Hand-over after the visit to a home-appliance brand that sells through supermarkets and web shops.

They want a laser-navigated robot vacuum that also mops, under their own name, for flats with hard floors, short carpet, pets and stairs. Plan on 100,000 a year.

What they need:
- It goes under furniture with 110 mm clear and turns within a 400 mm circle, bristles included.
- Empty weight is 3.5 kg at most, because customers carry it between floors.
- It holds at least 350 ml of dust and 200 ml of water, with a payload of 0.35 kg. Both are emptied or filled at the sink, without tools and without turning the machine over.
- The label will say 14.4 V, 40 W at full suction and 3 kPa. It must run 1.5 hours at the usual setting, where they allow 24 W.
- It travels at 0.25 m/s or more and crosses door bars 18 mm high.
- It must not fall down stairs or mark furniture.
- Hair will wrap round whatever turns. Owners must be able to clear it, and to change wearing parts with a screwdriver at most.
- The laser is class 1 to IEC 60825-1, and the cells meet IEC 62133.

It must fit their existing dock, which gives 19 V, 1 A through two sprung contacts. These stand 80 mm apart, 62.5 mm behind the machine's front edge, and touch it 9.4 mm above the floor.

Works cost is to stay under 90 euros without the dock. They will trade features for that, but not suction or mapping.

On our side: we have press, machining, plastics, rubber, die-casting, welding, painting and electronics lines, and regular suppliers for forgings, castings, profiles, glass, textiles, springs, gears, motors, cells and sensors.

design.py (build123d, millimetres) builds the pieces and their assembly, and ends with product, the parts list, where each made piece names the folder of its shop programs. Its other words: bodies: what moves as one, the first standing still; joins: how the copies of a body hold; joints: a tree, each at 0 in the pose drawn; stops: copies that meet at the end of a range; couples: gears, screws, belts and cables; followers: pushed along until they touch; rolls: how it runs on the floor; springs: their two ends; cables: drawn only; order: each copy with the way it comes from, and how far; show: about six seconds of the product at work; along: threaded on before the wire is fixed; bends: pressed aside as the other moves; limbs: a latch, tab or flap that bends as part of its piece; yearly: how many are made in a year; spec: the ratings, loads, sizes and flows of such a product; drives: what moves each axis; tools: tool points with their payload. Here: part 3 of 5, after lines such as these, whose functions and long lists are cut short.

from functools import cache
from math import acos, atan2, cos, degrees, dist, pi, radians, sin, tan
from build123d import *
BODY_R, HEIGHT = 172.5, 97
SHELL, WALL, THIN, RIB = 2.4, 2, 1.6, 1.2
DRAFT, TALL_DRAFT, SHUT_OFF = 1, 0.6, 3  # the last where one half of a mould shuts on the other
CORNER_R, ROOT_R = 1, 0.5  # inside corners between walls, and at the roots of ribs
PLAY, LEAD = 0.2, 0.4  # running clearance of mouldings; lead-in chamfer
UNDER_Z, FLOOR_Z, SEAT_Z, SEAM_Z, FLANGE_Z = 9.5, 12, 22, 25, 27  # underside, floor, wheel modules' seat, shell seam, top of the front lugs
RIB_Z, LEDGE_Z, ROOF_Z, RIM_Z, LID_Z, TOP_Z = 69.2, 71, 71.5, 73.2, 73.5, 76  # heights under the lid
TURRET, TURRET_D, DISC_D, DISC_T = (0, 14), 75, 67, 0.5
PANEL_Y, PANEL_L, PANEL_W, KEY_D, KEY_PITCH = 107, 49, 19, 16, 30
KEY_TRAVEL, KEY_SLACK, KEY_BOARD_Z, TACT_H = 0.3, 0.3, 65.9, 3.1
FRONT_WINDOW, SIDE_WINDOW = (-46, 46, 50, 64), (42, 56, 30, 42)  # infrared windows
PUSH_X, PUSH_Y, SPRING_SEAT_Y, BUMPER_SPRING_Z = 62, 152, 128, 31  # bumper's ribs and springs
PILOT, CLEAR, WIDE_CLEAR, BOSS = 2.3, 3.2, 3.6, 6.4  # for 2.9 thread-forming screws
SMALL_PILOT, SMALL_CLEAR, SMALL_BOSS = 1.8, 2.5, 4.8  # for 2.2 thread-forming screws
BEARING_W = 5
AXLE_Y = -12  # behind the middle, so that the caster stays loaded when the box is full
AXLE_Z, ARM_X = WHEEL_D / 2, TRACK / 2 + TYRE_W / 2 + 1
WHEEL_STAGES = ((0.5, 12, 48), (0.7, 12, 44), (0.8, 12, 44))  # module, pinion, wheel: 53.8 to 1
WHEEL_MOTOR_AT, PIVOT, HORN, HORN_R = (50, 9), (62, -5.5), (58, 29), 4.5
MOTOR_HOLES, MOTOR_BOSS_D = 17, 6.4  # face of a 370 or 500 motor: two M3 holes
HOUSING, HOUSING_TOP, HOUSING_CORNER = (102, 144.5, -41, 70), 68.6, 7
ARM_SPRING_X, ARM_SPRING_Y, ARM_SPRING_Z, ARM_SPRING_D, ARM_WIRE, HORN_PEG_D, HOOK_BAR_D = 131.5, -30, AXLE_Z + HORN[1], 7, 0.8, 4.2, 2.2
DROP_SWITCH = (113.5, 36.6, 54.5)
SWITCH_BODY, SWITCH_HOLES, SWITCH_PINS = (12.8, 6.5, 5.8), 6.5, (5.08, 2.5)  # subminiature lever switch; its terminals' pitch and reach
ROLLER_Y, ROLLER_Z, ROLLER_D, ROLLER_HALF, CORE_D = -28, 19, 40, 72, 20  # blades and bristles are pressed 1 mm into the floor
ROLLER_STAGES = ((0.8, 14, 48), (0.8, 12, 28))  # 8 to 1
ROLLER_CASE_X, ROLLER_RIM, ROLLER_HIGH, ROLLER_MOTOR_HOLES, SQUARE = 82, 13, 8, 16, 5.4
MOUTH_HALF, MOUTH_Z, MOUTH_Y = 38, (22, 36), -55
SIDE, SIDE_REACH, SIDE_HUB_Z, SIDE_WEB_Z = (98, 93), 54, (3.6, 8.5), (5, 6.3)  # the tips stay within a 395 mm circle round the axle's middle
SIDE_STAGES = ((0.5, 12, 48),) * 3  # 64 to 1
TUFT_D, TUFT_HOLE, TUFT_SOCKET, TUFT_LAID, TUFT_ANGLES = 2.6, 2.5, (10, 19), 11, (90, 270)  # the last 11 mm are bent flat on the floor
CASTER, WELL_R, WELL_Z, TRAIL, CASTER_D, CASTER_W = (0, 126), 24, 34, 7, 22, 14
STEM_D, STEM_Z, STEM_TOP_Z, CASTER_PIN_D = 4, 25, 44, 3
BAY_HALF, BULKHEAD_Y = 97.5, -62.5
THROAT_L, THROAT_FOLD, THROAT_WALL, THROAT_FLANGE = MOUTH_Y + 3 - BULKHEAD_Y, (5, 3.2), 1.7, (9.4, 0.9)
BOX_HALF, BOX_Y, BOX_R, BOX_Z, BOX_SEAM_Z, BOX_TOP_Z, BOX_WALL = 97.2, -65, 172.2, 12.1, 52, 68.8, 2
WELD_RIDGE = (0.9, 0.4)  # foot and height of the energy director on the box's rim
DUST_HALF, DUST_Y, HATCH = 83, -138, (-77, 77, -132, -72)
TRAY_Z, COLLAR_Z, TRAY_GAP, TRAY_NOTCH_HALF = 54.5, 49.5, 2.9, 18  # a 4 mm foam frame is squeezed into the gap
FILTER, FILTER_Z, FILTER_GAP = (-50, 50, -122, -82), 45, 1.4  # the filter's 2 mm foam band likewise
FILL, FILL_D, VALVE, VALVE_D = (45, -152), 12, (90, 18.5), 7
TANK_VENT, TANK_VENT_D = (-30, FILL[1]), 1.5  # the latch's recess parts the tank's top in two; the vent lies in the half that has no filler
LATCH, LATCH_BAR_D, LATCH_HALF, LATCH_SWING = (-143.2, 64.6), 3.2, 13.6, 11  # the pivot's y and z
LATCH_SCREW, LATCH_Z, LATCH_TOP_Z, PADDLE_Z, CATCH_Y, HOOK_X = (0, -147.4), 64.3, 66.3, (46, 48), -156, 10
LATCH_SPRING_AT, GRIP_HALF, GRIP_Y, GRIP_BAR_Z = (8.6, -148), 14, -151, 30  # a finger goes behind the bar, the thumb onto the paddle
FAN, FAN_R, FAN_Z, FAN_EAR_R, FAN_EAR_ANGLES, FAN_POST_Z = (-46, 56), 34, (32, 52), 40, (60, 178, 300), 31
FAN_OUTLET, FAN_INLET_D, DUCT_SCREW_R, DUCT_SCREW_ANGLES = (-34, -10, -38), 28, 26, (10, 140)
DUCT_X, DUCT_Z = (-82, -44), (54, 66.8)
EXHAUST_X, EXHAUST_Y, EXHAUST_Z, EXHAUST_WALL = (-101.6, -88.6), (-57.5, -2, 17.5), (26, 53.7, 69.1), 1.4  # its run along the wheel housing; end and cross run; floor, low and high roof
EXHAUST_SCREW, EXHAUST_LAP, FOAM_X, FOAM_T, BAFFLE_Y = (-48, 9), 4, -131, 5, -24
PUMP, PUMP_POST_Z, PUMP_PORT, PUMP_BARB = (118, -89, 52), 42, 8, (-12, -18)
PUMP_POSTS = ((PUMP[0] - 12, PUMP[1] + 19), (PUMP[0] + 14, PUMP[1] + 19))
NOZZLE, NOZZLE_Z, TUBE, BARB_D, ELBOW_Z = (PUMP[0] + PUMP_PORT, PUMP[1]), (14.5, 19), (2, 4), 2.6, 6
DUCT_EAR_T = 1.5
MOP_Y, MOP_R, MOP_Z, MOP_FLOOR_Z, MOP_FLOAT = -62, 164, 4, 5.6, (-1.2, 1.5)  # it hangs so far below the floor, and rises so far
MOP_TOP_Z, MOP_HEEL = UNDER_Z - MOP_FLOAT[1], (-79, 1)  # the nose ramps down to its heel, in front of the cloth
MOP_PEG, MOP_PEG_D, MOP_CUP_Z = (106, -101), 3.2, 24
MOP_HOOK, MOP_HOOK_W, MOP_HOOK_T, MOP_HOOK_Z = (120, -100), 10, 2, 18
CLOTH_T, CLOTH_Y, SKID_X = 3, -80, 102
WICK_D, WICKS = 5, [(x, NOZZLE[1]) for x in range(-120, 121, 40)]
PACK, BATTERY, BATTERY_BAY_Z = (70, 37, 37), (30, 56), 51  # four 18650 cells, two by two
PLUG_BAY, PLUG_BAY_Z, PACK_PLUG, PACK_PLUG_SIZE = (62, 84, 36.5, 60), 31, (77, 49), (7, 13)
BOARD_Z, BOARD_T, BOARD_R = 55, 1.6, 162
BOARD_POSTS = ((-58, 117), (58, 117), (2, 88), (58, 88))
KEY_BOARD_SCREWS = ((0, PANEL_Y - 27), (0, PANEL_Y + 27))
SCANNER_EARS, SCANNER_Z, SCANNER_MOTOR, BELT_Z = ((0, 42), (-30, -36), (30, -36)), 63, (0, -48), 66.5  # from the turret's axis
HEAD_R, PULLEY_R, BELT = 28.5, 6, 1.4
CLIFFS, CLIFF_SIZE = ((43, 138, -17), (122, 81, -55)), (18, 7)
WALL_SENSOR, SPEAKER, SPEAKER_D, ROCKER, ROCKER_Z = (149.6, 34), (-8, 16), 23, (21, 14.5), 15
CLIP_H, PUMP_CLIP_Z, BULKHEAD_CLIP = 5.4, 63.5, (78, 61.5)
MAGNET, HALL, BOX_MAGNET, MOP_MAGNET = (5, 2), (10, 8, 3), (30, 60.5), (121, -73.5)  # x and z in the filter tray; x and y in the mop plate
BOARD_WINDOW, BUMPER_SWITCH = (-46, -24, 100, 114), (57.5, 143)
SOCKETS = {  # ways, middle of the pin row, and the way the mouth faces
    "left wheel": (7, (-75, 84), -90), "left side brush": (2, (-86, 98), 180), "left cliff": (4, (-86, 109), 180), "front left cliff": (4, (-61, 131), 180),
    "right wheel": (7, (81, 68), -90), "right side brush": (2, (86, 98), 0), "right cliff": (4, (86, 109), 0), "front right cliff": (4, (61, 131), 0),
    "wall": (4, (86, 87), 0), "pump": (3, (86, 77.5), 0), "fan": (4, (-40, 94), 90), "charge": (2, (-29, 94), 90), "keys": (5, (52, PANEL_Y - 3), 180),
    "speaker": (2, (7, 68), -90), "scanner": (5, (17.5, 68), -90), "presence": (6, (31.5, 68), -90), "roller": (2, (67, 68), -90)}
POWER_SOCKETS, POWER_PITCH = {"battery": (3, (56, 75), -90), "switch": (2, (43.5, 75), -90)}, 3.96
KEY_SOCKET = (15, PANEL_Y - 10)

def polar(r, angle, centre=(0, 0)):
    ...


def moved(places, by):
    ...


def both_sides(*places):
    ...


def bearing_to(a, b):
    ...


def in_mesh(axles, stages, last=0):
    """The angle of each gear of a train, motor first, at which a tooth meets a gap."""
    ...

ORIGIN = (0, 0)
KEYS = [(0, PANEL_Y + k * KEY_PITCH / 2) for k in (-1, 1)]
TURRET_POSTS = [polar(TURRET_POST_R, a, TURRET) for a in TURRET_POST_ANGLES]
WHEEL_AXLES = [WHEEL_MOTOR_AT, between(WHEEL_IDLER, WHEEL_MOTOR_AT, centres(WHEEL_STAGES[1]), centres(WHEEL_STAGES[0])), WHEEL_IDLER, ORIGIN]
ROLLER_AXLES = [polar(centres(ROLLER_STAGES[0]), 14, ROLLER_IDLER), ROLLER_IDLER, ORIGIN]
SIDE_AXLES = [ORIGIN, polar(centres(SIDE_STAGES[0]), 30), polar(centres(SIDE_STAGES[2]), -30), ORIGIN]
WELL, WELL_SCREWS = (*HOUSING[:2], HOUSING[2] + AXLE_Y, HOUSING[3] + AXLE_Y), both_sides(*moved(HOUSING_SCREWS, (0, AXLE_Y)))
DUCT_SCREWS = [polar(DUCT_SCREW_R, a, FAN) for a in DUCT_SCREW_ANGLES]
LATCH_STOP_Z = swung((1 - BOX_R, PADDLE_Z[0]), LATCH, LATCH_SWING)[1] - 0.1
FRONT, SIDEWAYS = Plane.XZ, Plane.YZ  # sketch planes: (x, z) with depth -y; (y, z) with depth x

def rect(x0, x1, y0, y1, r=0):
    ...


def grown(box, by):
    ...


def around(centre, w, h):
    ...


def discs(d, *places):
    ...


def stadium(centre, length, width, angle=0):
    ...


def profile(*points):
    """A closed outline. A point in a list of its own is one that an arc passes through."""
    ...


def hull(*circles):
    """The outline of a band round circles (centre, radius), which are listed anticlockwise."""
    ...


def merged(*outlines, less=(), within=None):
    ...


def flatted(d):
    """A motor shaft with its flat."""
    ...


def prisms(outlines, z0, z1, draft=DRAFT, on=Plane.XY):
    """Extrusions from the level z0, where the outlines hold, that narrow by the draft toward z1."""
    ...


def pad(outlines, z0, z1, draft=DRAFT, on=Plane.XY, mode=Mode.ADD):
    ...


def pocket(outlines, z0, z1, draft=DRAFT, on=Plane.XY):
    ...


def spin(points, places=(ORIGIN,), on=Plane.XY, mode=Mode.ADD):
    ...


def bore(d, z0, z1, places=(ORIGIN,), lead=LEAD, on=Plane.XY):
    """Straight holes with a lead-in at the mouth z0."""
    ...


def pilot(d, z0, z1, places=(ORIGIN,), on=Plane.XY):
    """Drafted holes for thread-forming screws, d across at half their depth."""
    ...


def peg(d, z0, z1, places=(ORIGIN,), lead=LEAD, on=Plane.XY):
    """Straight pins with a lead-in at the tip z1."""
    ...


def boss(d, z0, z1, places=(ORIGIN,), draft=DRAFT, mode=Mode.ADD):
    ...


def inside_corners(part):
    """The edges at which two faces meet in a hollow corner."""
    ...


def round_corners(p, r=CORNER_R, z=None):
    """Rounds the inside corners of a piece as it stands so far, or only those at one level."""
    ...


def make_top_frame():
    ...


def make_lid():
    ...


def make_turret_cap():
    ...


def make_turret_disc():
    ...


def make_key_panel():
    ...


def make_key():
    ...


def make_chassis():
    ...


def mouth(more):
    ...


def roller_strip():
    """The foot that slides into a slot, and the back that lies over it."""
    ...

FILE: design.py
def stem_section():
    """Head, shank and chamfered tip, before the clip's groove is rolled."""
    top = STEM_TOP_Z + 2.5 - STEM_Z
    return [(0, -1.5), (3.2, -1.5), (3.5, -1.2), (3.5, 0), (STEM_D / 2, 0), (STEM_D / 2, top - LEAD), (STEM_D / 2 - LEAD, top), (0, top)]


STEM_GROOVE = (3.2, STEM_TOP_Z + 0.1 - STEM_Z, STEM_TOP_Z + 0.75 - STEM_Z)  # for a DIN 6799 3.2 clip


@cache
def make_caster_stem():
    d, z0, z1 = STEM_GROOVE
    with BuildPart() as p:
        spin(stem_section())
        spin([(d / 2, z0), (STEM_D, z0), (STEM_D, z1), (d / 2, z1)], mode=Mode.SUBTRACT)
    return p.part


# ---------------------------------------------------------------- dust and water box
def grip_channel(more, front=GRIP_Y):
    return rect(-GRIP_HALF - more, GRIP_HALF + more, -190, front + more, 1.5 + more)


def box_outline(more):
    """Less the channel for the hand, whose wall is thinner than the rest."""
    return merged(rect(-BOX_HALF - more, BOX_HALF + more, -200, BOX_Y + more, 3 + more), within=discs(2 * (BOX_R + more)), less=[grip_channel(-more * THIN / BOX_WALL)])


def dust_room(more, front=BOX_Y - BOX_WALL):
    return rect(-DUST_HALF - more, DUST_HALF + more, DUST_Y - more, front, 8 + more)


def latch_room(more):
    return grip_channel(more, DUST_Y - THIN - 0.4)


def hatch(more):
    return rect(*grown(HATCH, more), 6 + more)


def box_heel(more):
    """Cuts the bevel that the box shares with the chassis' rear edge."""
    spin([(159.8 - more / 2, BOX_Z + more), (175 - more / 2, BOX_Z + more + 9.8), (175, BOX_Z - 1), (159.8 - more / 2, BOX_Z - 1)], mode=Mode.SUBTRACT)


def box_rooms(more=0):
    """The tank and the dust room."""
    return [merged(box_outline(more - BOX_WALL), less=[dust_room(THIN - more, 0)]), merged(dust_room(more, 0), within=rect(-99, 99, -200, BOX_Y - BOX_WALL + more))]


def grip_bar():
    return merged(discs(2 * (BOX_R - 0.8)), less=[discs(2 * (BOX_R - 3))], within=grip_channel(0.8))


@cache
def make_box():
    foot, height = WELD_RIDGE
    rim_z, floor_z, slope = BOX_SEAM_Z - height, BOX_Z + BOX_WALL, degrees(atan2(foot / 2 - 0.1, height))
    with BuildPart() as divider:  # between tank and dust room, with the strips of floor and front wall that it is rounded into
        pad(merged(dust_room(THIN + 2.5, 0), within=rect(-99, 99, -200, BOX_Y - 1)), rim_z, floor_z - 0.5, TALL_DRAFT)
        pocket(box_rooms(), rim_z, floor_z, TALL_DRAFT)
        round_corners(divider)
    with BuildPart() as ridge:  # the energy director, drawn as moulded: it melts under the horn and the lands close
        pad(box_outline((foot - BOX_WALL) / 2), rim_z, BOX_SEAM_Z, slope)
        pocket(merged(box_outline(-(foot + BOX_WALL) / 2), less=[dust_room((THIN + foot) / 2, 0)]), rim_z, BOX_SEAM_Z, -slope)
        pocket(merged(dust_room((THIN - foot) / 2, 0), within=rect(-99, 99, -200, BOX_Y - (foot + BOX_WALL) / 2)), rim_z, BOX_SEAM_Z, -slope)
    with BuildPart() as p:
        pad(box_outline(0), rim_z, BOX_Z, TALL_DRAFT)
        box_heel(0)
        with BuildPart(mode=Mode.SUBTRACT):
            pad(merged(box_outline(-BOX_WALL), within=rect(BOX_WALL - BOX_HALF, BOX_HALF - BOX_WALL, -200, BOX_Y - BOX_WALL, 2)), rim_z, floor_z, TALL_DRAFT)
            box_heel(BOX_WALL)
        fillet([edge for edge in inside_corners(p.part) if edge.length > 20 and edge.center().Z > GRIP_BAR_Z], 2 * CORNER_R)
        round_corners(p)
        add([divider.part, ridge.part])
        pad(grip_bar(), LATCH_STOP_Z, GRIP_BAR_Z)
        pocket(rect(*mouth(1), 2), -BOX_Y - 1, -BOX_Y + 4, 0, FRONT)
        bore(VALVE_D, -BOX_Y - 1, -BOX_Y + 4, [VALVE], 0, FRONT)
    return p.part


@cache
def make_tank_cover():
    deck_z = BOX_SEAM_Z + 1.5
    with BuildPart() as p:
        pad(box_outline(0), BOX_SEAM_Z, BOX_TOP_Z, TALL_DRAFT)
        pocket(merged(box_outline(-BOX_WALL), less=[dust_room(THIN, 0), latch_room(THIN)]), BOX_SEAM_Z, BOX_TOP_Z - BOX_WALL, TALL_DRAFT)
        pocket([dust_room(0, 0), latch_room(0)], deck_z, BOX_TOP_Z, -TALL_DRAFT)
        round_corners(p, THIN / 2)
        pad(merged(dust_room(-0.15, BOX_Y - BOX_WALL - 0.15), less=[dust_room(-1.35, BOX_Y - BOX_WALL - 1.35)]), BOX_SEAM_Z, BOX_SEAM_Z - 1.5, 0)  # locates the weld
        pad(hatch(RIB), BOX_SEAM_Z, COLLAR_Z, 0)
        pocket(hatch(0), deck_z, COLLAR_Z, 0)
        pocket(hatch(0.6), deck_z, deck_z - 0.6, 45)
        for more, z0, z1, mode in ((2, BOX_TOP_Z - BOX_WALL, BOX_TOP_Z - 3, Mode.ADD), (0, BOX_TOP_Z, BOX_TOP_Z - 1.2, Mode.SUBTRACT)):  # sunk for the plug, its tab and a fingernail
            pad(merged(discs(FILL_D + 5 + more, FILL), stadium((FILL[0] - 10, FILL[1]), 18 + more, 8 + more)), z0, z1, 0, mode=mode)
        bore(FILL_D, BOX_TOP_Z - 1.2, BOX_TOP_Z - 3, [FILL])
        bore(TANK_VENT_D, BOX_TOP_Z, BOX_TOP_Z - BOX_WALL, [TANK_VENT], 0)  # lets air out as the tank is filled, and in as the pump draws water
        (y, z), seat = LATCH, LATCH_BAR_D / 2 + 0.1  # the latch's bar lies in a saddle, under the screw's washer
        boss(BOSS - 0.4, deck_z, LATCH_TOP_Z, [LATCH_SCREW], TALL_DRAFT)
        pad([rect(x - 0.8, x + 0.8, LATCH_SCREW[1], DUST_Y - 1) for x in (-2.4, 2.4)], deck_z, LATCH_TOP_Z, TALL_DRAFT)
        pocket(profile((y - seat - 0.1, LATCH_TOP_Z), (y - seat, z), [(y, z - seat)], (y + seat, z), (y + seat + 0.1, LATCH_TOP_Z)), -4, 4, 0, SIDEWAYS)
        pilot(PILOT, LATCH_TOP_Z, deck_z + 1, [LATCH_SCREW])
        boss(3.2, deck_z, deck_z + 3, both_sides(LATCH_SPRING_AT))
    return p.part


def tray_notch(more):
    """A finger goes into the notch at the front, and lifts the tray by the edge of its lid."""
    return rect(more - TRAY_NOTCH_HALF, TRAY_NOTCH_HALF - more, HATCH[3] - TRAY_GAP + 0.2 + more, 0, 3 - more)


def tray_outline(more, notched=True):
    return merged(dust_room(more - 0.4, 0), within=rect(-99, 99, -200, BOX_Y + more), less=[tray_notch(more)] * notched)


def tray_outlet():
    """Clean air leaves here."""
    return prisms(rect(DUCT_X[0] + 3, DUCT_X[1] - 2, BOX_Y - 3, BOX_Y + 1), TRAY_Z + 1.5, BOX_TOP_Z - THIN, -SHUT_OFF)


@cache
def make_filter_tray():
    """With its welded lid it is the clean-air chamber; the filter is pushed into the well from below."""
    floor_z, rim_z, (y0, y1) = TRAY_Z + 1.5, BOX_TOP_Z - THIN, FILTER[2:]
    window = (y1 - y0 - 7) / 2
    with BuildPart() as p:
        pad(tray_outline(0, False), rim_z, TRAY_Z, TALL_DRAFT)
        pad(rect(*grown(FILTER, FILTER_GAP + THIN), 3.5), TRAY_Z, FILTER_Z, TALL_DRAFT)
        pad(merged(hatch(-TRAY_GAP), less=[hatch(-TRAY_GAP - THIN)]), TRAY_Z, COLLAR_Z, TALL_DRAFT)
        pocket(tray_outline(-THIN), rim_z, floor_z, TALL_DRAFT)
        pocket(rect(*grown(FILTER, FILTER_GAP), 1.9), FILTER_Z, TRAY_Z, TALL_DRAFT)
        round_corners(p, THIN / 2)
        pocket(tray_notch(0), rim_z, COLLAR_Z, -TALL_DRAFT)
        pad([rect(*around(at, THIN, 8)) for at in both_sides((DUST_HALF - 2.5, y0), (DUST_HALF - 2.5, y1))], TRAY_Z, BOX_SEAM_Z + 1.5, 0)  # feet
        pocket([rect(*around((x, (y0 + y1) / 2 + k * (window / 2 + 1)), 22, window), 1) for x in (-36, -12, 12, 36) for k in (1, -1)], TRAY_Z, floor_z, 0)
        add(tray_outlet(), mode=Mode.SUBTRACT)
        pad([rect(*around((BOX_MAGNET[0] + k * (MAGNET[0] / 2 + 0.8), BOX_Y - 2.8), RIB, 3.4)) for k in (1, -1)], floor_z, BOX_MAGNET[1] + 2)  # place the magnet
    return p.part


@cache
def make_filter_lid():
    z = BOX_TOP_Z - THIN
    with BuildPart() as p:
        pad(tray_outline(0, False), z, BOX_TOP_Z, 0)
        pad(merged(tray_outline(-THIN - 0.15), less=[tray_outline(-THIN - 1.25)]), z, z - 1.5, 0)  # locates the weld
        pad([rect(*around((x, sum(FILTER[2:]) / 2), 1, 46)) for x in (-25, 0, 25)], z, z - 1.5, 0)
    return p.part


@cache
def make_tray_gasket():
    with BuildPart() as p:
        pad(merged(hatch(4 - TRAY_GAP), less=[hatch(-TRAY_GAP)]), 0, 4, 0)
    return p.part


@cache
def make_filter_mesh():
    with BuildPart() as p:
        pad(rect(*grown(FILTER, -1), 1), 0, 0.5, 0)
    return p.part


FLAP = (2 * MOUTH_HALF + 8, MOUTH_Z[1] - MOUTH_Z[0] + 10, 0.5)
FLAP_Z, FLAP_HINGE = sum(MOUTH_Z) / 2 + 1.5, FLAP[1] / 2 - 5


@cache
def make_inlet_flap():
    with BuildPart() as p:  # bonded along its upper edge; the air stream lifts the rest
        pad(rect(*around(ORIGIN, *FLAP[:2]), 2), 0, FLAP[2], 0)
    return p.part


@cache
def make_fill_plug():
    r = FILL_D / 2 + 0.2
    with BuildPart() as p:
        spin([(0, 0), (r + 2, 0), (r + 2, -1.2), (r, -1.2), (r, -3.05), (r + 0.4, -3.5), (r - 0.6, -5.5), (r - 1.6, -5.5), (r - 1.7, -1.5), (0, -1.5)])
        pad(stadium((-8, 0), 13, 7), 0, -1.2, 0)  # pull tab
    return p.part


def latch_side():
    """The latch from the side: top plate, web and paddle."""
    front_y, (low_z, high_z) = LATCH[0] + LATCH_BAR_D / 2, PADDLE_Z
    return [(front_y, LATCH_Z), (front_y - 0.1, LATCH_TOP_Z), (CATCH_Y, LATCH_TOP_Z), (CATCH_Y - 1, high_z), (-175, high_z), (-175, low_z), (CATCH_Y + 1, low_z), (CATCH_Y + WALL, LATCH_Z)]


def latch_plan():
    return merged(rect(-LATCH_HALF, LATCH_HALF, -190, LATCH[0] + 3), within=discs(2 * (BOX_R - 0.4)))


def latch_window():
    """Clears the post and the saddle."""
    return prisms(rect(-4, 4, LATCH_SCREW[1] - 3.6, LATCH[0] + 3), LATCH[1], LATCH_TOP_Z, -DRAFT) + prisms(rect(-4, 4, LATCH_SCREW[1] - 3.6, LATCH[0] + 3), LATCH[1], LATCH_Z - 2, -DRAFT)


@cache
def make_box_latch():
    """It rocks on its bar, so that it cannot cock; the hooks' lead-in is 25 degrees, and their faces follow the swing, so that a pull does not open them."""
    tip_z, tip_y = RIB_Z + 1.8, CATCH_Y + 0.85
    ramp_y = tip_y + 0.7 + 2.3 / tan(radians(25))
    hook = profile((CATCH_Y + 0.05, LATCH_TOP_Z), (ramp_y + 0.2, LATCH_TOP_Z), (ramp_y, tip_z - 2.3), (tip_y + 0.7, tip_z), (tip_y, tip_z), (CATCH_Y + 0.15, RIB_Z))
    with BuildPart() as hooks:
        pad(hook, -LATCH_HALF, LATCH_HALF, 0, SIDEWAYS)
        pad([rect(x - 1.2, x + 1.2, -170, -140) for x in (HOOK_X, -HOOK_X)], LATCH_TOP_Z, TOP_Z, mode=Mode.INTERSECT)
    with BuildPart() as p:
        pad(profile(*latch_side()), -LATCH_HALF - 1, LATCH_HALF + 1, 0, SIDEWAYS)
        pad(latch_plan(), PADDLE_Z[0], LATCH_TOP_Z, TALL_DRAFT, mode=Mode.INTERSECT)
        add(latch_window(), mode=Mode.SUBTRACT)
        peg(LATCH_BAR_D, -5, 5, [(LATCH[0] - 0.01, LATCH[1])], 0, SIDEWAYS)
        add(hooks.part)
        pad([rect(*around((0, -164 - 2.6 * k), 20, 1.2)) for k in range(3)], PADDLE_Z[1], PADDLE_Z[1] + 0.8, 0)  # grip for the thumb
        boss(3.2, LATCH_Z, LATCH_Z - 2, both_sides(LATCH_SPRING_AT))
    return p.part


# ---------------------------------------------------------------- bulkhead, duct, mop
@cache
def make_bulkhead():
    back, front = -BULKHEAD_Y, -BULKHEAD_Y - WALL
    with BuildPart() as p:
        notch = rect(DUCT_X[0] - 0.1, DUCT_X[1] + 0.1, DUCT_Z[0], TOP_Z)
        pad(merged(rect(-BAY_HALF + 0.1, BAY_HALF - 0.1, FLOOR_Z, RIB_Z - 0.05), less=[notch, rect(*mouth(WALL + THROAT_FOLD[1] + THROAT_WALL))]), back, front, 0, FRONT)
        ribs = [rect(*around((0, 50), 186, RIB)), rect(-42, 93, 66, 66 + RIB), *[rect(*around((x, 58), RIB, 17)) for x in (-40, 0, 45, 90)]]
        pad(ribs, front, front - 2.5, 0, FRONT)
        bore(5.05, front, back, [VALVE], 0.3, FRONT)
    return p.part


def duct_outline(more):
    middle, half = sum(DUCT_X) / 2, (DUCT_X[1] - DUCT_X[0]) / 2
    way = bearing_to((middle, 25), FAN)
    bend = half + more
    return profile((middle - bend, BULKHEAD_Y + min(more, 0) * 3), (middle + bend, BULKHEAD_Y + min(more, 0) * 3), (middle + bend, 25 - bend * tan(radians(45 - way / 2))),
                   polar(bend, way - 90, FAN), [polar(bend, way, FAN)], polar(bend, way + 90, FAN),
                   polar(bend, way + 90, (middle, 25)), [polar(bend, way / 2 + 135, (middle, 25))], (middle - bend, 25))


@cache
def make_duct():
    z0, z1 = DUCT_Z
    with BuildPart() as p:
        pad(duct_outline(0), z0, z1, TALL_DRAFT)
        pad([stadium(polar(DUCT_SCREW_R - 3, a, FAN), 13, 7, a) for a in DUCT_SCREW_ANGLES], z0, z0 + DUCT_EAR_T, 0)
        pocket(duct_outline(-1.8), z0 + THIN, z1, -TALL_DRAFT)
        round_corners(p, THIN / 2, z0 + THIN)
        bore(FAN_INLET_D, z0, z0 + THIN, [FAN])
        bore(2.7, z0, z0 + THIN, DUCT_SCREWS, 0)
    return p.part


@cache
def make_duct_cover():
    z = DUCT_Z[1]
    with BuildPart() as p:
        pad(duct_outline(0), z, z + THIN, 0)
        pad(merged(duct_outline(-1.8), less=[duct_outline(-2.8)], within=rect(-99, 0, BULKHEAD_Y + 1, 99)), z, z - 1.2, 0)  # locates the weld
    return p.part


DUCT_GASKET = (DUCT_X[0] + 2, DUCT_X[1] - 2, DUCT_Z[0] + 2, BOX_TOP_Z - 4)


@cache
def make_duct_gasket():
    with BuildPart() as p:
        pad(merged(rect(*grown(DUCT_GASKET, 3), 2), less=[rect(*DUCT_GASKET, 1)]), 0, 3.4, 0)  # soft EPDM sponge, 15 kPa at a quarter's squeeze
    return p.part


@cache
def make_fan_gasket():
    with BuildPart() as p:
        pad(merged(discs(FAN_INLET_D + 9), less=[discs(FAN_INLET_D + 1)]), 0, 3, 0)
    return p.part


def exhaust_outline(more, past=0):
    """From the blower's outlet across to the left wheel housing, and back along it; past: how far the mouth runs on."""
    (x0, x1), (end_y, rear_y, front_y) = EXHAUST_X, EXHAUST_Y
    left, right, mouth_y = FAN[0] + FAN_OUTLET[0] - 1.8, FAN[0] + FAN_OUTLET[1] + 1.8, FAN[1] + FAN_OUTLET[2] + EXHAUST_LAP + past
    cut = 0.41 * more
    return profile((right + more, mouth_y), (left - more, mouth_y), (left - more, front_y + more), (x0 + 9 - cut, front_y + more), (x0 - more, front_y - 9 + cut),
                   (x0 - more, end_y - more), (x1 + more, end_y - more), (x1 + more, rear_y - 3 - cut), (x1 + 3 + cut, rear_y - more),
                   (right - 12 + cut, rear_y - more), (right + more, rear_y + 12 - cut))


def exhaust_window():
    """The air leaves here, between the wheel housing and the box's guide."""
    (x0, _), end_y = EXHAUST_X, EXHAUST_Y[0]
    return prisms(rect(x0 - 2.5, x0 + 5, end_y - 2.5, WELL[2] + HOUSING_CORNER + 1), EXHAUST_Z[0] + EXHAUST_WALL, EXHAUST_Z[2] - 1.5 * EXHAUST_WALL, SHUT_OFF)


def exhaust_mouth():
    """All that lies behind the mouth, which leans back from the blower."""
    return prisms(rect(-120, 0, -99, FAN[1] + FAN_OUTLET[2] + EXHAUST_LAP), EXHAUST_Z[0] + EXHAUST_WALL, EXHAUST_Z[2], SHUT_OFF)


@cache
def make_exhaust_duct():
    """Low under the suction duct, high beside the wheel housing: 380 mm2 or more all along."""
    (floor_z, low_z, high_z), t = EXHAUST_Z, EXHAUST_WALL
    with BuildPart() as p:
        for more, past, mode in ((0, 0, Mode.ADD), (-t, 1, Mode.SUBTRACT)):
            pad(exhaust_outline(more, past), floor_z + t, low_z + more, TALL_DRAFT, mode=mode)
            pad(merged(exhaust_outline(more), within=rect(-120, EXHAUST_X[1] + more, -99, 99)), floor_z + t, high_z + more, TALL_DRAFT, mode=mode)
        round_corners(p, t / 2)
        add(exhaust_mouth(), mode=Mode.INTERSECT)
        add(exhaust_window(), mode=Mode.SUBTRACT)
    return p.part


@cache
def make_exhaust_floor():
    z, t, mouth_y = EXHAUST_Z[0], EXHAUST_WALL, FAN[1] + FAN_OUTLET[2]
    with BuildPart() as p:
        pad(merged(exhaust_outline(0), stadium((EXHAUST_SCREW[0] - 5, EXHAUST_SCREW[1]), 18, 8)), z, z + t, 0)
        pad(merged(exhaust_outline(-t - 0.15), less=[exhaust_outline(-t - 1.15)], within=rect(-120, 0, WELL[2] + HOUSING_CORNER, mouth_y - 1)), z + t, z + t + 1, 0)  # locates the weld
        pad(rect(FAN[0] + FAN_OUTLET[0] - 0.1, FAN[0] + FAN_OUTLET[1] + 0.1, mouth_y + 1.4, mouth_y + 2.8), z + t, FAN_Z[0] - PLAY)  # closes the mouth under the blower's outlet
        bore(CLEAR, z, z + t, [EXHAUST_SCREW], 0)
    return p.part


@cache
def make_exhaust_foam():
    """A curtain of open-cell foam, 20 pores an inch, across the room behind the vents; x runs forward and y up. The air passes its 2800 mm2 at 3 m/s."""
    def wall_y(r):
        return -((r**2 - FOAM_X**2) ** 0.5)

    with BuildSketch() as s:
        add(profile((WELL[2] - 0.1, FLOOR_Z), (WELL[2] - 0.1, RIB_Z), (wall_y(167), RIB_Z), (wall_y(168.2), 17.6), (wall_y(158.2), FLOOR_Z)))
        fillet(s.vertices(), 1)
    with BuildPart() as p:
        extrude(s.sketch, FOAM_T)
    return p.part


@cache
def make_battery_pad():
    with BuildPart() as p:
        pad(rect(*around(ORIGIN, 60, 16), 1), 0, 2, 0)
    return p.part

def mop_outline(more, front_y=MOP_Y):
    with BuildSketch() as s:
        add(merged(discs(2 * (MOP_R + more)), within=rect(-200, 200, -200, front_y + min(more, 0))))
        fillet(s.vertices().group_by(Axis.Y)[-1], 6 + more)
    return s.sketch


def under_nose(more):
    """All that lies below the plate's floor and its ramped nose, or below their upper side."""
    (heel_y, heel_z), tip_z = MOP_HEEL, MOP_TOP_Z - 0.6
    line = [(-200, MOP_Z + more), (heel_y - 0.3 + more, MOP_Z + more), (heel_y - 0.2 + more, heel_z + 1.3 * more), (MOP_Y + 1, tip_z + 1.3 * more - 0.3 * more)]
    return prisms(profile(*line, (MOP_Y + 1, -5), (-200, -5)), -200, 200, 0, SIDEWAYS)


def hook_band(half):
    """The hooks taper toward their tips."""
    return rect(*around((0, MOP_HOOK[1]), 2 * half, MOP_HOOK_W + 2 * PLAY))


def hook_windows():
    """The steel under each barb passes through the plate, as wide as its hook."""
    x, top_z = MOP_HOOK[0], MOP_HOOK_Z - MOP_FLOAT[0] + 0.9
    with BuildPart() as p:
        pad(hook_band(x + 2.5), MOP_Z, top_z, SHUT_OFF)
        pocket(rect(0.25 - x, x - 0.25, -200, 0), MOP_Z, top_z, -TALL_DRAFT)
    return p.solids()


@cache
def make_mop_plate():
    floor_z, pegs, (hook_x, hook_y), gutter_y = MOP_FLOOR_Z, both_sides(MOP_PEG), MOP_HOOK, NOZZLE[1]
    barb_z, t, length = MOP_HOOK_Z - MOP_FLOAT[0], MOP_HOOK_T, 2 * NOZZLE[0] + 9
    with BuildPart() as hooks:  # the plate hangs by the barbs' 50 degree faces when the robot is lifted; a pull of 20 N takes each one out
        hook = [(-t - 0.15, MOP_Z + 0.5 - barb_z), (-0.15, MOP_Z + 0.5 - barb_z), (0, -0.08), (0.8, 0.59), (0.8, 1.1), (-0.3, 3.6), (0.4 - t, 3.6)]
        pad([profile(*[(s * (hook_x + x), barb_z + z) for x, z in hook]) for s in (1, -1)], -hook_y - 6, -hook_y + 6, 0, FRONT)
        pad(hook_band(MOP_R), MOP_Z, SEAM_Z, SHUT_OFF, mode=Mode.INTERSECT)
    with BuildPart() as hollow:
        pad(mop_outline(-1.8), MOP_TOP_Z, 0)
        add(under_nose(floor_z - MOP_Z), mode=Mode.SUBTRACT)
    with BuildPart() as p:
        pad(mop_outline(0), MOP_TOP_Z, 0)
        add(hollow.part, mode=Mode.SUBTRACT)
        pad(discs(MAGNET[0] + 2 * RIB, MOP_MAGNET), 0, MOP_TOP_Z)
        add(under_nose(0), mode=Mode.SUBTRACT)
        bore(MAGNET[0] + 0.1, MOP_TOP_Z, MOP_TOP_Z - MAGNET[1] - 0.1, [MOP_MAGNET], 0.2)
        # Each shot of the pump floods the gutter; seven wicks in its floor meter the water into the cloth
        gutter = merged(stadium((0, gutter_y), length, 9), less=[stadium((0, gutter_y), length - 2.4, 6.6)])
        pad([gutter, *[rect(x - 0.65, x + 0.65, gutter_y - 4, -(MOP_R**2 - x**2) ** 0.5 + 1.2) for x in (-90, -54, -18, 18, 54, 90)]], floor_z, MOP_TOP_Z)
        boss(MOP_SPRING[1] - 2 * MOP_SPRING[0], floor_z, MOP_TOP_Z, pegs, 0)  # holds the spring by its end coil
        boss(MOP_PEG_D, MOP_TOP_Z, MOP_CUP_Z + WALL, pegs, TALL_DRAFT)
        peg(MOP_PEG_D, MOP_CUP_Z + WALL, MOP_CUP_Z + WALL - MOP_FLOAT[0] + 0.5, pegs)
        add(hook_windows(), mode=Mode.SUBTRACT)
        add(hooks.part)
        bore(WICK_D - 0.3, floor_z, MOP_Z, WICKS, 0.3)
    return p.part


@cache
def make_wick():
    with BuildPart() as p:  # stands 0.3 into the cloth
        pad(discs(WICK_D), 0, 3, 0)
    return p.part


@cache
def make_mop_cloth():
    with BuildPart() as p:
        pad(mop_outline(2, CLOTH_Y), 0, CLOTH_T, 0)
    return p.part


@cache
def make_hook_tape():
    with BuildPart() as p:  # self-adhesive hook fabric over the whole sole, so that the cloth is held and pressed up to its edges
        pad(merged(mop_outline(-1, CLOTH_Y + 1), less=[discs(WICK_D + 2, *WICKS)]), CLOTH_T, MOP_Z, 0)
    return p.part


# ---------------------------------------------------------------- boards
def main_board_outline():
    """Corners, anticlockwise; the front edge is an arc."""
    right = [(92, 115), (67, 115), (67, 147), (57, 147), (57, (BOARD_R**2 - 57**2) ** 0.5)]
    return [(-92, 78), (-10, 78), (-10, 62), (92, 62), *right, [(0, BOARD_R)], *[(-x, y) for x, y in reversed(right)]]


KEY_BOARD = around((0, PANEL_Y), 37, 62)


def power_pins(name):
    ways, at, turn = POWER_SOCKETS[name]
    return [polar((way - (ways - 1) / 2) * POWER_PITCH, turn + 90, at) for way in range(ways)]


@cache
def make_main_board():
    with BuildSketch() as outline:
        add(profile(*main_board_outline()))
        add(rect(*BOARD_WINDOW), mode=Mode.SUBTRACT)
        fillet(outline.vertices(), 1.5)
    with BuildPart() as p:
        extrude(outline.sketch, BOARD_T)
        bore(CLEAR, 0, BOARD_T, BOARD_POSTS, 0)
        bore(1.7, 0, BOARD_T, [at for name in POWER_SOCKETS for at in power_pins(name)], 0)  # for JST VH pins
    return p.part


@cache
def make_key_board():
    with BuildPart() as p:
        pad(rect(*KEY_BOARD, 1.5), 0, BOARD_T, 0)
        bore(SMALL_CLEAR, 0, BOARD_T, KEY_BOARD_SCREWS, 0)
    return p.part


# ---------------------------------------------------------------- springs, as fitted
ARM_SPRING_L = HORN[0] + (HORN_PEG_D + ARM_WIRE) / 2 + 0.1 - ARM_SPRING_Y
BUMPER_SPRING_L, LATCH_SPRING_L = PUSH_Y - SPRING_SEAT_Y - 0.1, LATCH_Z - BOX_SEAM_Z - 1.5
MOP_SPRING = (0.4, 5.6, MOP_CUP_Z - MOP_FLOOR_Z)
ARM_SPRING, BUMPER_SPRING, LATCH_SPRING = (ARM_WIRE, ARM_SPRING_D, ARM_SPRING_L), (0.45, 6, BUMPER_SPRING_L), (0.45, 4.6, LATCH_SPRING_L)  # wire, outside, length


def coil(wire, outer, length):
    with BuildPart() as p:
        pad(merged(discs(outer), less=[discs(outer - 2 * wire)]), 0, length, 0)
    return p.part


@cache
def make_arm_spring():
    wire, outer, length = ARM_SPRING
    r = (outer - wire) / 2
    with BuildPart() as p:
        pad(merged(discs(outer), less=[discs(outer - 2 * wire)]), 2 * r - wire / 2, length - 2 * r + wire / 2, 0)
        for z, way in ((r, 1), (length - r, -1)):  # a hook at each end, open toward +x
            revolve(Pos(r, 0, z) * discs(wire), Axis((0, 0, z), (0, way, 0)), 180)
            pad(discs(wire - 0.1, (-r, 0)), z, z + way * r, 0)
        pad(discs(2 * outer), 0, length, 0, mode=Mode.INTERSECT)
    return p.part


@cache
def make_bumper_spring():
    return coil(*BUMPER_SPRING)


@cache
def make_latch_spring():
    return coil(*LATCH_SPRING)


@cache
def make_mop_spring():
    return coil(*MOP_SPRING)


# ---------------------------------------------------------------- bought parts
@cache
def pan_screw(d, length, head_d, head_h, point, washer_d=0):
    r, h = head_d / 2, head_h
    tip = [(0.1 * d, -length), (d / 2, 0.8 * d - length)] if point else [(0.38 * d, -length), (d / 2, 0.12 * d - length)]
    collar = [(washer_d / 2, 0), (washer_d / 2, 0.6), (r, 0.6)] if washer_d else [(r, 0)]
    with BuildPart() as p:
        spin([(0, -length), *tip, (d / 2, 0), *collar, (r, 0.5 * h), (0.62 * r, h), (0, h)])
        pocket(merged(rect(*around(ORIGIN, r, 0.2 * d)), rect(*around(ORIGIN, 0.2 * d, r))), h, 0.45 * h, 0)
    return p.part


def tapping(d, length, washer_d=0):
    return pan_screw(d, length, 1.9 * d, 0.83 * d, True, washer_d)


@cache
def dowel(d, length):
    with BuildPart() as p:
        spin([(0, 0), (0.4 * d, 0), (d / 2, d / 10), (d / 2, length - d / 10), (0.4 * d, length), (0, length)])
    return p.part


@cache
def ring(inner_d, outer_d, width=BEARING_W):
    with BuildPart() as p:
        pad(merged(discs(outer_d), less=[discs(inner_d)]), 0, width, 0)
    return p.part


def inner_ring(bearing, width=BEARING_W):
    return ring(bearing[0], bearing[1], width)


def outer_ring(bearing, width=BEARING_W):
    return ring(bearing[1] + 0.1, bearing[2], width)


@cache
def bush(bore_d, outer_d, length):
    r0, r1 = bore_d / 2, outer_d / 2
    with BuildPart() as p:
        spin([(r0 + 0.3, 0), (r1 - 0.3, 0), (r1, 0.3), (r1, length - 0.3), (r1 - 0.3, length), (r0 + 0.3, length), (r0, length - 0.3), (r0, 0.3)])
    return p.part


@cache
def make_stem_clip():
    with BuildPart() as p:
        pad(merged(discs(7), less=[discs(STEM_GROOVE[0]), rect(0, 4, -1.35, 1.35)]), 0, 0.6, 0)
    return p.part


def motor_can(d, length, boss_d, shaft_d, holes, screw_d):
    """Face at z = 0, shaft toward +z, the two tapped holes on the x axis."""
    spin([(0, 1.5), (boss_d / 2, 1.5), (boss_d / 2, 0), (d / 2 - 0.8, 0), (d / 2, -0.8), (d / 2, 2.5 - length), (d / 2 - 0.4, 2.5 - length), (d / 2 - 0.4, -length), (0, -length)])
    bore(shaft_d + 0.1, 1.5, -length, lead=0)
    bore(d - 7, -4.5, 3.5 - length, lead=0)
    bore(screw_d, 0, -3.5, both_sides((holes / 2, 0)), 0)


def rotor(d, length, shaft_d, front, flat_from, tail=0):
    peg(shaft_d, -length - tail, flat_from, lead=0)
    pad(flatted(shaft_d), flat_from, front, 0)
    peg(d - 8, -5, 4 - length, lead=0)


WHEEL_MOTOR, SIDE_MOTOR, ROLLER_MOTOR = (24.4, 31), (32, 19.5), (27.7, 38)  # sizes 370, 500 and 385


@cache
def make_wheel_motor():
    end = -WHEEL_MOTOR[1]
    with BuildPart() as p:
        motor_can(*WHEEL_MOTOR, MOTOR_BOSS_D, 2, MOTOR_HOLES, 3)
        pad(merged(discs(22), less=[discs(5)]), end, end - 1.6, 0)  # encoder board, Hall sensor and socket
        pad([rect(7.5, 9.5, -2, 2), rect(-10, -7, -4.5, 4.5)], end - 1.6, end - 5.5, 0)
    return p.part


@cache
def make_wheel_rotor():
    end = -WHEEL_MOTOR[1]
    with BuildPart() as p:
        rotor(*WHEEL_MOTOR, 2, 7.2, 2, 5.5)
        peg(13, end - 2.5, end - 5.5, lead=0.3)  # magnet disc
    return p.part


@cache
def make_side_motor():
    with BuildPart() as p:
        motor_can(*SIDE_MOTOR, MOTOR_BOSS_D, 2, MOTOR_HOLES, 3)
        pad(merged(rect(-11, 11, -8, 8, 2), less=[discs(6)]), -SIDE_MOTOR[1], -SIDE_MOTOR[1] - 1, 0)  # suppressor board with the terminals
    return p.part


@cache
def make_side_rotor():
    with BuildPart() as p:
        rotor(*SIDE_MOTOR, 2, 7.8, 2)
    return p.part


@cache
def make_roller_motor():
    with BuildPart() as p:
        motor_can(*ROLLER_MOTOR, 10, 2.3, ROLLER_MOTOR_HOLES, 2.5)
        pad([rect(*around((x, 0), 0.6, 3)) for x in (-10, 10)], -ROLLER_MOTOR[1], -ROLLER_MOTOR[1] - 4, 0)  # terminals
    return p.part


@cache
def make_roller_rotor():
    with BuildPart() as p:
        rotor(*ROLLER_MOTOR, 2.3, ROLLER_RIM - 0.4, 6)
    return p.part


@cache
def make_bristle_tuft():
    kink, bend, floor_z = TUFT_SOCKET[1] + 2, SIDE_REACH - TUFT_LAID, 0.02 - sum(SIDE_HUB_Z) / 2
    with BuildPart() as p:  # as pressed on the floor; free, the tips hang 3 mm lower
        pad(merged(*[profile((kink, 0.2 * k - 0.35), (SIDE_REACH, 1.1 * k - 0.35), (SIDE_REACH, 1.1 * k + 0.35), (kink, 0.2 * k + 0.35)) for k in range(-2, 3)]), floor_z - 1, 1, 0)
        pad(profile((kink, -0.7), (bend, floor_z), (SIDE_REACH + 1, floor_z), (SIDE_REACH + 1, floor_z + 1.4), (bend, floor_z + 1.4), (kink, 0.7)), -8, 8, 0, FRONT, Mode.INTERSECT)
        peg(TUFT_D, kink + 1, TUFT_SOCKET[0], lead=0.3, on=SIDEWAYS)
    return p.part


@cache
def make_bristle_row():
    with BuildPart() as p:
        pad([discs(2.4, (2.8 - 5.6 * abs(y) / ROLLER_HALF, y)) for y in range(-70, 71, 5)], CORE_D / 2 + 1, ROLLER_D / 2 + 1, -3)
        pad(discs(ROLLER_D), -80, 80, 0, FRONT, Mode.INTERSECT)
        roller_strip()
    return p.part


def fan_outline(more):
    x0, x1, y = FAN_OUTLET
    return merged(discs(2 * (FAN_R + more)), rect(x0 - more + 0.1, x1 + more, 0, y + min(more, 0)))


@cache
def make_fan():
    z0, z1 = FAN_Z
    with BuildPart() as p:
        pad(fan_outline(0), z0, z1, 0)
        pocket(fan_outline(-1.5), z0 + 1.5, z1 - 1.5, 0)
        bore(FAN_INLET_D, z1, z1 - 1.5, lead=1)
        spin([(0, z0), (20, z0), (19, z0 - 13), (22, z0 - 13), (22, z0 - 15), (0, z0 - 15)])  # brushless motor and its driver board
        bore(3.1, z0 + 1.5, z0 - 10, lead=0)
        pad([merged(stadium(polar(FAN_EAR_R - 1.5, a), 13, 10.5, a), less=[discs(2 * FAN_R - 1), discs(6.4, polar(FAN_EAR_R, a))]) for a in FAN_EAR_ANGLES], FAN_POST_Z + 1.2, FAN_POST_Z + 2.8, 0)
        places = [polar(DUCT_SCREW_R, a) for a in DUCT_SCREW_ANGLES]
        peg(5.5, z1, DUCT_Z[0], places, 0)
        bore(2.5, DUCT_Z[0], z1 - 1, places, 0)
    return p.part


@cache
def make_impeller():
    z0, z1 = FAN_Z[0] + 2.5, FAN_Z[1] - 2.5
    with BuildPart() as p:
        spin([(0, z0 - 10), (1.5, z0 - 10), (1.5, z0), (28, z0), (28, z0 + 1), (6, z0 + 1), (3, z0 + 8), (0, z0 + 8)])
        pad([profile(polar(12, a), [polar(20, a - 22)], polar(27.5, a - 52), polar(27.5, a - 48), [polar(20, a - 18.5)], polar(12, a + 5)) for a in range(0, 360, 40)], z0 + 1, z1 - 1, 0)
        spin([(13, z1), (28, z1), (28, z1 - 1), (13, z1 - 1)])
    return p.part


@cache
def make_fan_grommet():
    with BuildPart() as p:
        spin([(2, 0), (4.3, 0), (4.3, 1.2), (3.2, 1.2), (3.2, 2.8), (4.3, 2.8), (4.3, 4), (2, 4)])
    return p.part


SCANNER_BEARING = (25, 28.4, 37)  # 6805


@cache
def make_scanner_base():
    plate_z = SCANNER_Z - WALL
    with BuildPart() as p:
        pad(discs(70), plate_z - 6, plate_z, 0)
        arms = [hull((at, 4.5), (polar(30, bearing_to(ORIGIN, at)), 5.5)) for at in SCANNER_EARS]
        pad(merged(discs(70), hull((SCANNER_MOTOR, 13), ((0, -20), 22)), *arms, less=[discs(60)]), plate_z, SCANNER_Z, 0)
        spin([(8, plate_z), (14, plate_z), (14, plate_z + 1), (12.5, plate_z + 1), (12.5, plate_z + 8), (8, plate_z + 8)])  # holds the power coil and the optical link
        pad([stadium(polar(23.5, a), 4, 1.2, a + 90) for a in range(0, 360, 24)], plate_z, plate_z + 2.4, 0)  # teeth for the angle signal
        bore(CLEAR, plate_z, SCANNER_Z, SCANNER_EARS, 0)
        bore(6, plate_z, SCANNER_Z, [SCANNER_MOTOR], 0)
    return p.part


def belt_groove(r):
    return [(r, BELT_Z - BELT), (r, BELT_Z - BELT / 2 - 0.1), (r - 1, BELT_Z - BELT / 2 - 0.1), (r - 1, BELT_Z + BELT / 2 + 0.1), (r, BELT_Z + BELT / 2 + 0.1), (r, BELT_Z + 2)]


@cache
def make_scanner_head():
    seat_z, r = SCANNER_Z - 1, SCANNER_BEARING[2] / 2
    with BuildPart() as p:
        spin([(0, seat_z + 8), (r - 2, seat_z + 8), (r - 2, seat_z + 7), (r, seat_z + 7), (r, seat_z), (r + 2, seat_z), (r + 2, BELT_Z - BELT), *belt_groove(HEAD_R),
              (HEAD_R - 0.5, BELT_Z + 2), (HEAD_R - 0.5, 90.5), (HEAD_R - 2, 92), (0, 92)])
        bore(9, -HEAD_R, -20, [(9, 83)], 0, FRONT)  # lens
        bore(6, -HEAD_R, -20, [(-12, 83)], 0, FRONT)  # laser
    return p.part


@cache
def make_scanner_motor():
    z = SCANNER_Z - WALL
    with BuildPart() as p:
        spin([(0, z - 10.5), (11.4, z - 10.5), (12.2, z - 9.7), (12.2, z), (3, z), (3, z + 1.5), (1.05, z + 1.5), (1.05, z - 8), (0, z - 8)])
    return p.part


@cache
def make_scanner_pulley():
    with BuildPart() as p:
        spin([(0, SCANNER_Z - 9.8), (1, SCANNER_Z - 9.8), (1, BELT_Z - BELT), *belt_groove(PULLEY_R), (0, BELT_Z + 2)])
    return p.part


@cache
def make_scanner_belt():
    with BuildPart() as p:
        loop = [hull((ORIGIN, HEAD_R - 1 + more), (SCANNER_MOTOR, PULLEY_R - 1 + more)) for more in (BELT, 0)]
        pad(merged(loop[0], less=[loop[1]]), BELT_Z - BELT / 2, BELT_Z + BELT / 2, 0)
    return p.part


@cache
def make_battery():
    with BuildPart() as p:  # sleeved cells, with the protection board in the valley on top
        pad(merged(rect(*around((0, PACK[2] / 2), *PACK[1:]), 9.2), less=[discs(2, (k * (PACK[1] / 2 + 0.3), PACK[2] / 2)) for k in (1, -1)]), -PACK[0] / 2, PACK[0] / 2, 0, SIDEWAYS)
    return p.part


@cache
def make_lever_switch():
    w, d, h = SWITCH_BODY
    with BuildPart() as p:
        pad(rect(*around(ORIGIN, w, d), 0.3), -h / 2, h / 2, 0)
        pad(rect(-2.4, -1.2, 0, d / 2 + 0.5), -1.4, 1.4, 0)
        bore(2.3, -h / 2, h / 2, both_sides((SWITCH_HOLES / 2, -1)), 0)
        pad([rect(x - 0.2, x + 0.2, -d / 2 - SWITCH_PINS[1] - 0.2, 0.1 - d / 2) for x in (-SWITCH_PINS[0], 0, SWITCH_PINS[0])], -0.45, 0.45, 0)  # on the board, they bend down into it
    return p.part


LEVER_ROOT, LEVER_SWING = (0.9 - SWITCH_BODY[0] / 2, SWITCH_BODY[1] / 2 + 0.6), 22


@cache
def make_switch_lever():
    x, y = LEVER_ROOT
    with BuildPart() as p:
        pad(merged(discs(1.2, LEVER_ROOT), profile((x, y), (5, y + 4.1), (6, y + 3.9), (6.1, y + 4.2), (5, y + 4.4), (x, y + 0.3))), -2, 2, 0)
    return p.part


@cache
def make_tact_switch():
    with BuildPart() as p:
        pad(rect(*around(ORIGIN, 6, 6), 0.3), 0, TACT_H - 0.8, 0)
        bore(3.3, TACT_H - 0.8, 1.2 - KEY_TRAVEL, lead=0)
    return p.part


@cache
def make_tact_plunger():
    with BuildPart() as p:
        peg(3.2, 1.2, TACT_H, lead=0.2)
    return p.part


@cache
def socket(ways, pitch=2, height=4.8, depth=6, ends=None):
    """A side-entry header with its keyed plug in it; the mouth faces +x."""
    half = (ways - 1) * pitch / 2 + (ends or pitch)
    with BuildPart() as p:
        pad(rect(-1.3, depth, -half, half), 0, height, 0)
        pad(rect(depth, depth + pitch, 0.3 - half, half - 0.3), 0.3, height - 0.3, 0)
        pocket(rect(depth - 3, depth, -0.6, 0.6), height, height - 0.6, 0)
    return p.part


def power_socket(ways):
    return socket(ways, POWER_PITCH, 8.5, 13, 2)


@cache
def make_hall_switch():
    with BuildPart() as p:
        pad(rect(*around(ORIGIN, *HALL[:2]), 1), 0, HALL[2], 0)
    return p.part


@cache
def make_magnet():
    with BuildPart() as p:
        pad(discs(MAGNET[0]), 0, MAGNET[1], 0)
    return p.part


@cache
def make_cliff_sensor():
    with BuildPart() as p:
        pad(stadium(ORIGIN, *CLIFF_SIZE), 0, 10, 0)
        pad(rect(-5, 5, -2, 2), 10, 12, 0)
        bore(4, 0, 2, both_sides((4, 0)), 0)
    return p.part


@cache
def make_wall_sensor():
    y, z = sum(SIDE_WINDOW[:2]) / 2 - WALL_SENSOR[1], sum(SIDE_WINDOW[2:]) / 2 - FLANGE_Z - 1
    with BuildPart() as p:
        pad(rect(-3.5, 3.5, -3.5, y + 6, 1), 0, WALL, 0)
        pad(rect(-3.5, 3.5, y - 6, y + 6, 1), WALL, z + 7, 0)
        bore(4, 3.5, 1.5, [(y, z - 3), (y, z + 3)], 0, SIDEWAYS)
        bore(CLEAR, 0, WALL, lead=0)
    return p.part


@cache
def make_speaker():
    r = SPEAKER_D / 2
    with BuildPart() as p:
        spin([(0, 1.5), (r - 2, 0.6), (r - 2, 0), (r, 0), (r, 2.5), (6, 3.5), (6, 6), (0, 6)])
    return p.part


@cache
def make_power_switch():
    with BuildPart() as p:
        pad(rect(*around(ORIGIN, 21, 15)), 0, 2, 0)
        pad(rect(*around(ORIGIN, 19, 12.8)), 0, -11, 0)
        pad([profile((s * 9, -2.05), (s * 10.1, -2.05), (s * 9.4, -9), (s * 9, -9)) for s in (1, -1)], -3, 3, 0, FRONT)  # spring ears
        pad([rect(*around((x, 0), 0.8, 4.8)) for x in (-3.5, 3.5)], -11, -17, 0)
        pad(profile((-8, 2), (8, 2), (8, 5), (0, 3.2), (-8, 3)), -5, 5, 0, FRONT)
    return p.part


@cache
def make_pack_socket():
    """A socket that snaps into a 2 mm panel at z = 0, with the pack's latching plug in it from below."""
    w, length = PACK_PLUG_SIZE
    with BuildPart() as p:
        pad(rect(*around(ORIGIN, w, length)), 0, 7, 0)
        pad(rect(*around(ORIGIN, w + 2.5, length + 2)), 0, -1.5, 0)
        pad(rect(*around(ORIGIN, w - 0.5, length - 1)), -1.5, -8.5, 0)
        pad([profile(*[(s * (length / 2 + y), z) for y, z in ((-0.5, 2.05), (0.6, 2.05), (-0.1, 6.5), (-0.5, 6.5))]) for s in (1, -1)], -1.5, 1.5, 0, SIDEWAYS)
    return p.part


@cache
def make_cable_clip():
    eye = (0, CLIP_H)
    with BuildPart() as p:
        pad(merged(rect(-4, 4, 0, 1), rect(-1, 1, 0, 3), discs(6, eye), less=[discs(4, eye), rect(-0.6, 0.6, CLIP_H, 9)]), -5, 5, 0, SIDEWAYS)
    return p.part


@cache
def make_pump():
    foot_z, posts = PUMP_POST_Z - PUMP[2], moved(PUMP_POSTS, (-PUMP[0], -PUMP[1]))
    with BuildPart() as p:
        spin([(0, 6), (12, 6), (13, 5), (13, -6), (8, -6), (8, -32), (3, -32), (3, -33), (0, -33)], on=FRONT)
        pad(hull(*[(at, 3.5) for at in posts]), foot_z, foot_z + WALL + 0.3, 0)
        bore(CLEAR, foot_z, foot_z + 3, posts, 0)
        ports = both_sides((PUMP_PORT, 0))
        peg(BARB_D, -8, PUMP_BARB[1], ports, 0.3)
        bore(1.6, PUMP_BARB[1], -9, ports, 0)
    return p.part


@cache
def make_water_elbow():
    with BuildPart() as p:  # along z: the probe that opens the tank's valve, shank in the bulkhead, flange; the barb takes 2 x 4 tube
        spin([(0, -14), (1.2, -14), (1.8, -12.8), (1.8, -WALL), (2.5, -WALL), (2.5, 0), (3.6, 0), (3.6, 1), (2.5, 1), (2.5, 8), (0, 8)])
        peg(BARB_D, 0, 10, [(0, ELBOW_Z)], 0.3, SIDEWAYS)
        bore(1.6, -14, ELBOW_Z + 0.8, lead=0)
        bore(1.6, 0, 10, [(0, ELBOW_Z)], 0, SIDEWAYS)
    return p.part


@cache
def make_tank_valve():
    r = VALVE_D / 2 + 0.1
    with BuildPart() as p:  # its lips are held open by the probe, and shut when the box is out; a bead holds it in the wall
        spin([(2.3, 1), (r + 1, 1), (r + 1, 0), (r, 0), (r, -2.1), (r + 0.5, -2.1), (r + 0.5, -2.6), (r, -3.4), (r, -7), (r - 0.5, -7.5), (1.55, -7.5), (1.55, -0.5)])
    return p.part


def tube_section():
    return merged(discs(TUBE[1]), less=[discs(TUBE[0])])


@cache
def make_suction_tube():
    y, x, z = BULKHEAD_Y + WALL + ELBOW_Z, PUMP[0] - PUMP_PORT, VALVE[1]
    corners = [(VALVE[0] + 4, y, z), (x - 5.5, y, z), (x + 3, y - 10.5, z), (x, PUMP[1], z), (x, PUMP[1], PUMP[2] + PUMP_BARB[0])]
    with BuildPart() as p:
        with BuildLine() as path:
            FilletPolyline(*corners, radius=8)
        sweep(Plane(corners[0], z_dir=(1, 0, 0)) * tube_section(), path.line)
    return p.part


@cache
def make_delivery_tube():
    with BuildPart() as p:
        pad(tube_section(), NOZZLE_Z[0], PUMP[2] + PUMP_BARB[0], 0)
    return p.part


@cache
def make_filter():
    x0, _, y0, y1 = FILTER
    height = TRAY_Z - FILTER_Z
    with BuildPart() as p:
        pad(merged(rect(*FILTER, 0.5), less=[rect(*grown(FILTER, -2))]), 0, height, 0)
        pleats = [(x0 + 1 + 3.5 * k, 1 + (height - 2.6) * (k % 2)) for k in range(29)]
        pad(profile(*pleats, *[(x, z + 1) for x, z in reversed(pleats)]), -y1 + 1, -y0 - 1, 0, FRONT)
        pad(rect(*around((x0 + 0.5, (y0 + y1) / 2), 1, 16)), 0, -7, 0)  # pull tab
    return p.part


@cache
def make_filter_seal():
    with BuildPart() as p:
        pad(merged(rect(*grown(FILTER, 2), 2.5), less=[rect(*FILTER, 0.5)]), 1, TRAY_Z - FILTER_Z - 1, 0)
    return p.part


# ---------------------------------------------------------------- where the pieces go
SIDES, HANDS = (1, -1), ("right", "left")
FLIP = Rot(180, 0, 0)
WHEEL_PHASE, ROLLER_PHASE = in_mesh(WHEEL_AXLES, WHEEL_STAGES), in_mesh(ROLLER_AXLES, ROLLER_STAGES)
DECK = Location(Plane((0, ROLLER_Y, ROLLER_Z), x_dir=(0, 1, 0), z_dir=(1, 0, 0)))
TILT = tan(radians(TALL_DRAFT))
PUMP_CLIP_X = HOUSING[0] + (PUMP_CLIP_Z - SEAT_Z) * TILT
AT_AXLE, PUMP_CLIP_Y = Pos(0, AXLE_Y), -35  # the clip lies behind the roller gearcase, which rises with the deck


def from_above(places, z):
    return [Pos(x, y, z) for x, y in places]


def from_below(places, z):
    return [Pos(x, y, z) * FLIP for x, y in places]


def on_arm(side, at=ORIGIN, z=0, turn=0):
    return Location(Plane((side * ARM_X, AXLE_Y, AXLE_Z), x_dir=(0, 1, 0), z_dir=(side, 0, 0))) * Pos(at[0], side * at[1], z) * Rot(0, 0, side * turn)


def on_gearcase(at=ORIGIN, z=0, turn=0):
    return DECK * Pos(*at, ROLLER_CASE_X + z) * Rot(0, 0, turn)


def on_side(side, at=ORIGIN, z=0, turn=0):
    return Pos(side * SIDE[0], SIDE[1], FLOOR_Z) * Rot(0, 0, 90 + 90 * side) * Pos(*at, z) * Rot(0, 0, turn)


def side_phase(side):
    return in_mesh(SIDE_AXLES, SIDE_STAGES, side * bearing_to(ORIGIN, SIDE))


def on_roller(angle):
    return DECK * Rot(0, 0, angle) * Rot(90, 0, 0)


def on_board(way_count):
    return [Pos(*at, BOARD_Z + BOARD_T) * Rot(0, 0, turn) for ways, at, turn in SOCKETS.values() if ways == way_count]


def on_power_socket(name):
    _, at, turn = POWER_SOCKETS[name]
    return Pos(*at, BOARD_Z + BOARD_T) * Rot(0, 0, turn)


def switch_places():
    h = SWITCH_BODY[2] / 2
    at = ((BUMPER_SWITCH, BOARD_Z + BOARD_T + h), ((DROP_SWITCH[0], DROP_SWITCH[1] + AXLE_Y), DROP_SWITCH[2] + h))
    return [Pos(s * x, y, z) * Rot(0, 90 - 90 * s, 0) for (x, y), z in at for s in SIDES]


def box_front(z):
    return BOX_Y - (BOX_SEAM_Z - WELD_RIDGE[1] - z) * TILT


if __name__ == "__main__":
    AT_TURRET, AT_FAN, AT_CASTER = Pos(*TURRET), Pos(*FAN), Pos(*CASTER)
    assembly = Compound(children=[
        Location() * make_chassis(),  # Chassis-1
        Location() * make_top_frame(),  # Top frame-1
        Location() * make_lid(),  # Lid-1
        AT_TURRET * make_turret_cap(),  # Turret cap-1
        Pos(*TURRET, HEIGHT - DISC_T) * make_turret_disc(),  # Turret disc-1
        Pos(0, PANEL_Y, LID_Z) * make_key_panel(),  # Key panel-1
        *[at * make_key() for at in from_above(KEYS, LID_Z)],  # Key
        Pos(0, 0, KEY_BOARD_Z) * make_key_board(),  # Key board-1
        *[at * make_tact_switch() for at in from_above(KEYS, KEY_BOARD_Z + BOARD_T)],  # Tact switch
        *[at * make_tact_plunger() for at in from_above(KEYS, KEY_BOARD_Z + BOARD_T)],  # Tact plunger
        Pos(*KEY_SOCKET, KEY_BOARD_Z + BOARD_T) * socket(5, 1, 2.9, 3),  # Key socket-1
        *[at * tapping(2.2, 6.5) for at in from_below(KEY_BOARD_SCREWS, KEY_BOARD_Z)],  # Key board screw
        *[at * tapping(2.2, 9.5) for at in from_below(TURRET_POSTS, ROOF_Z)],  # Turret screw
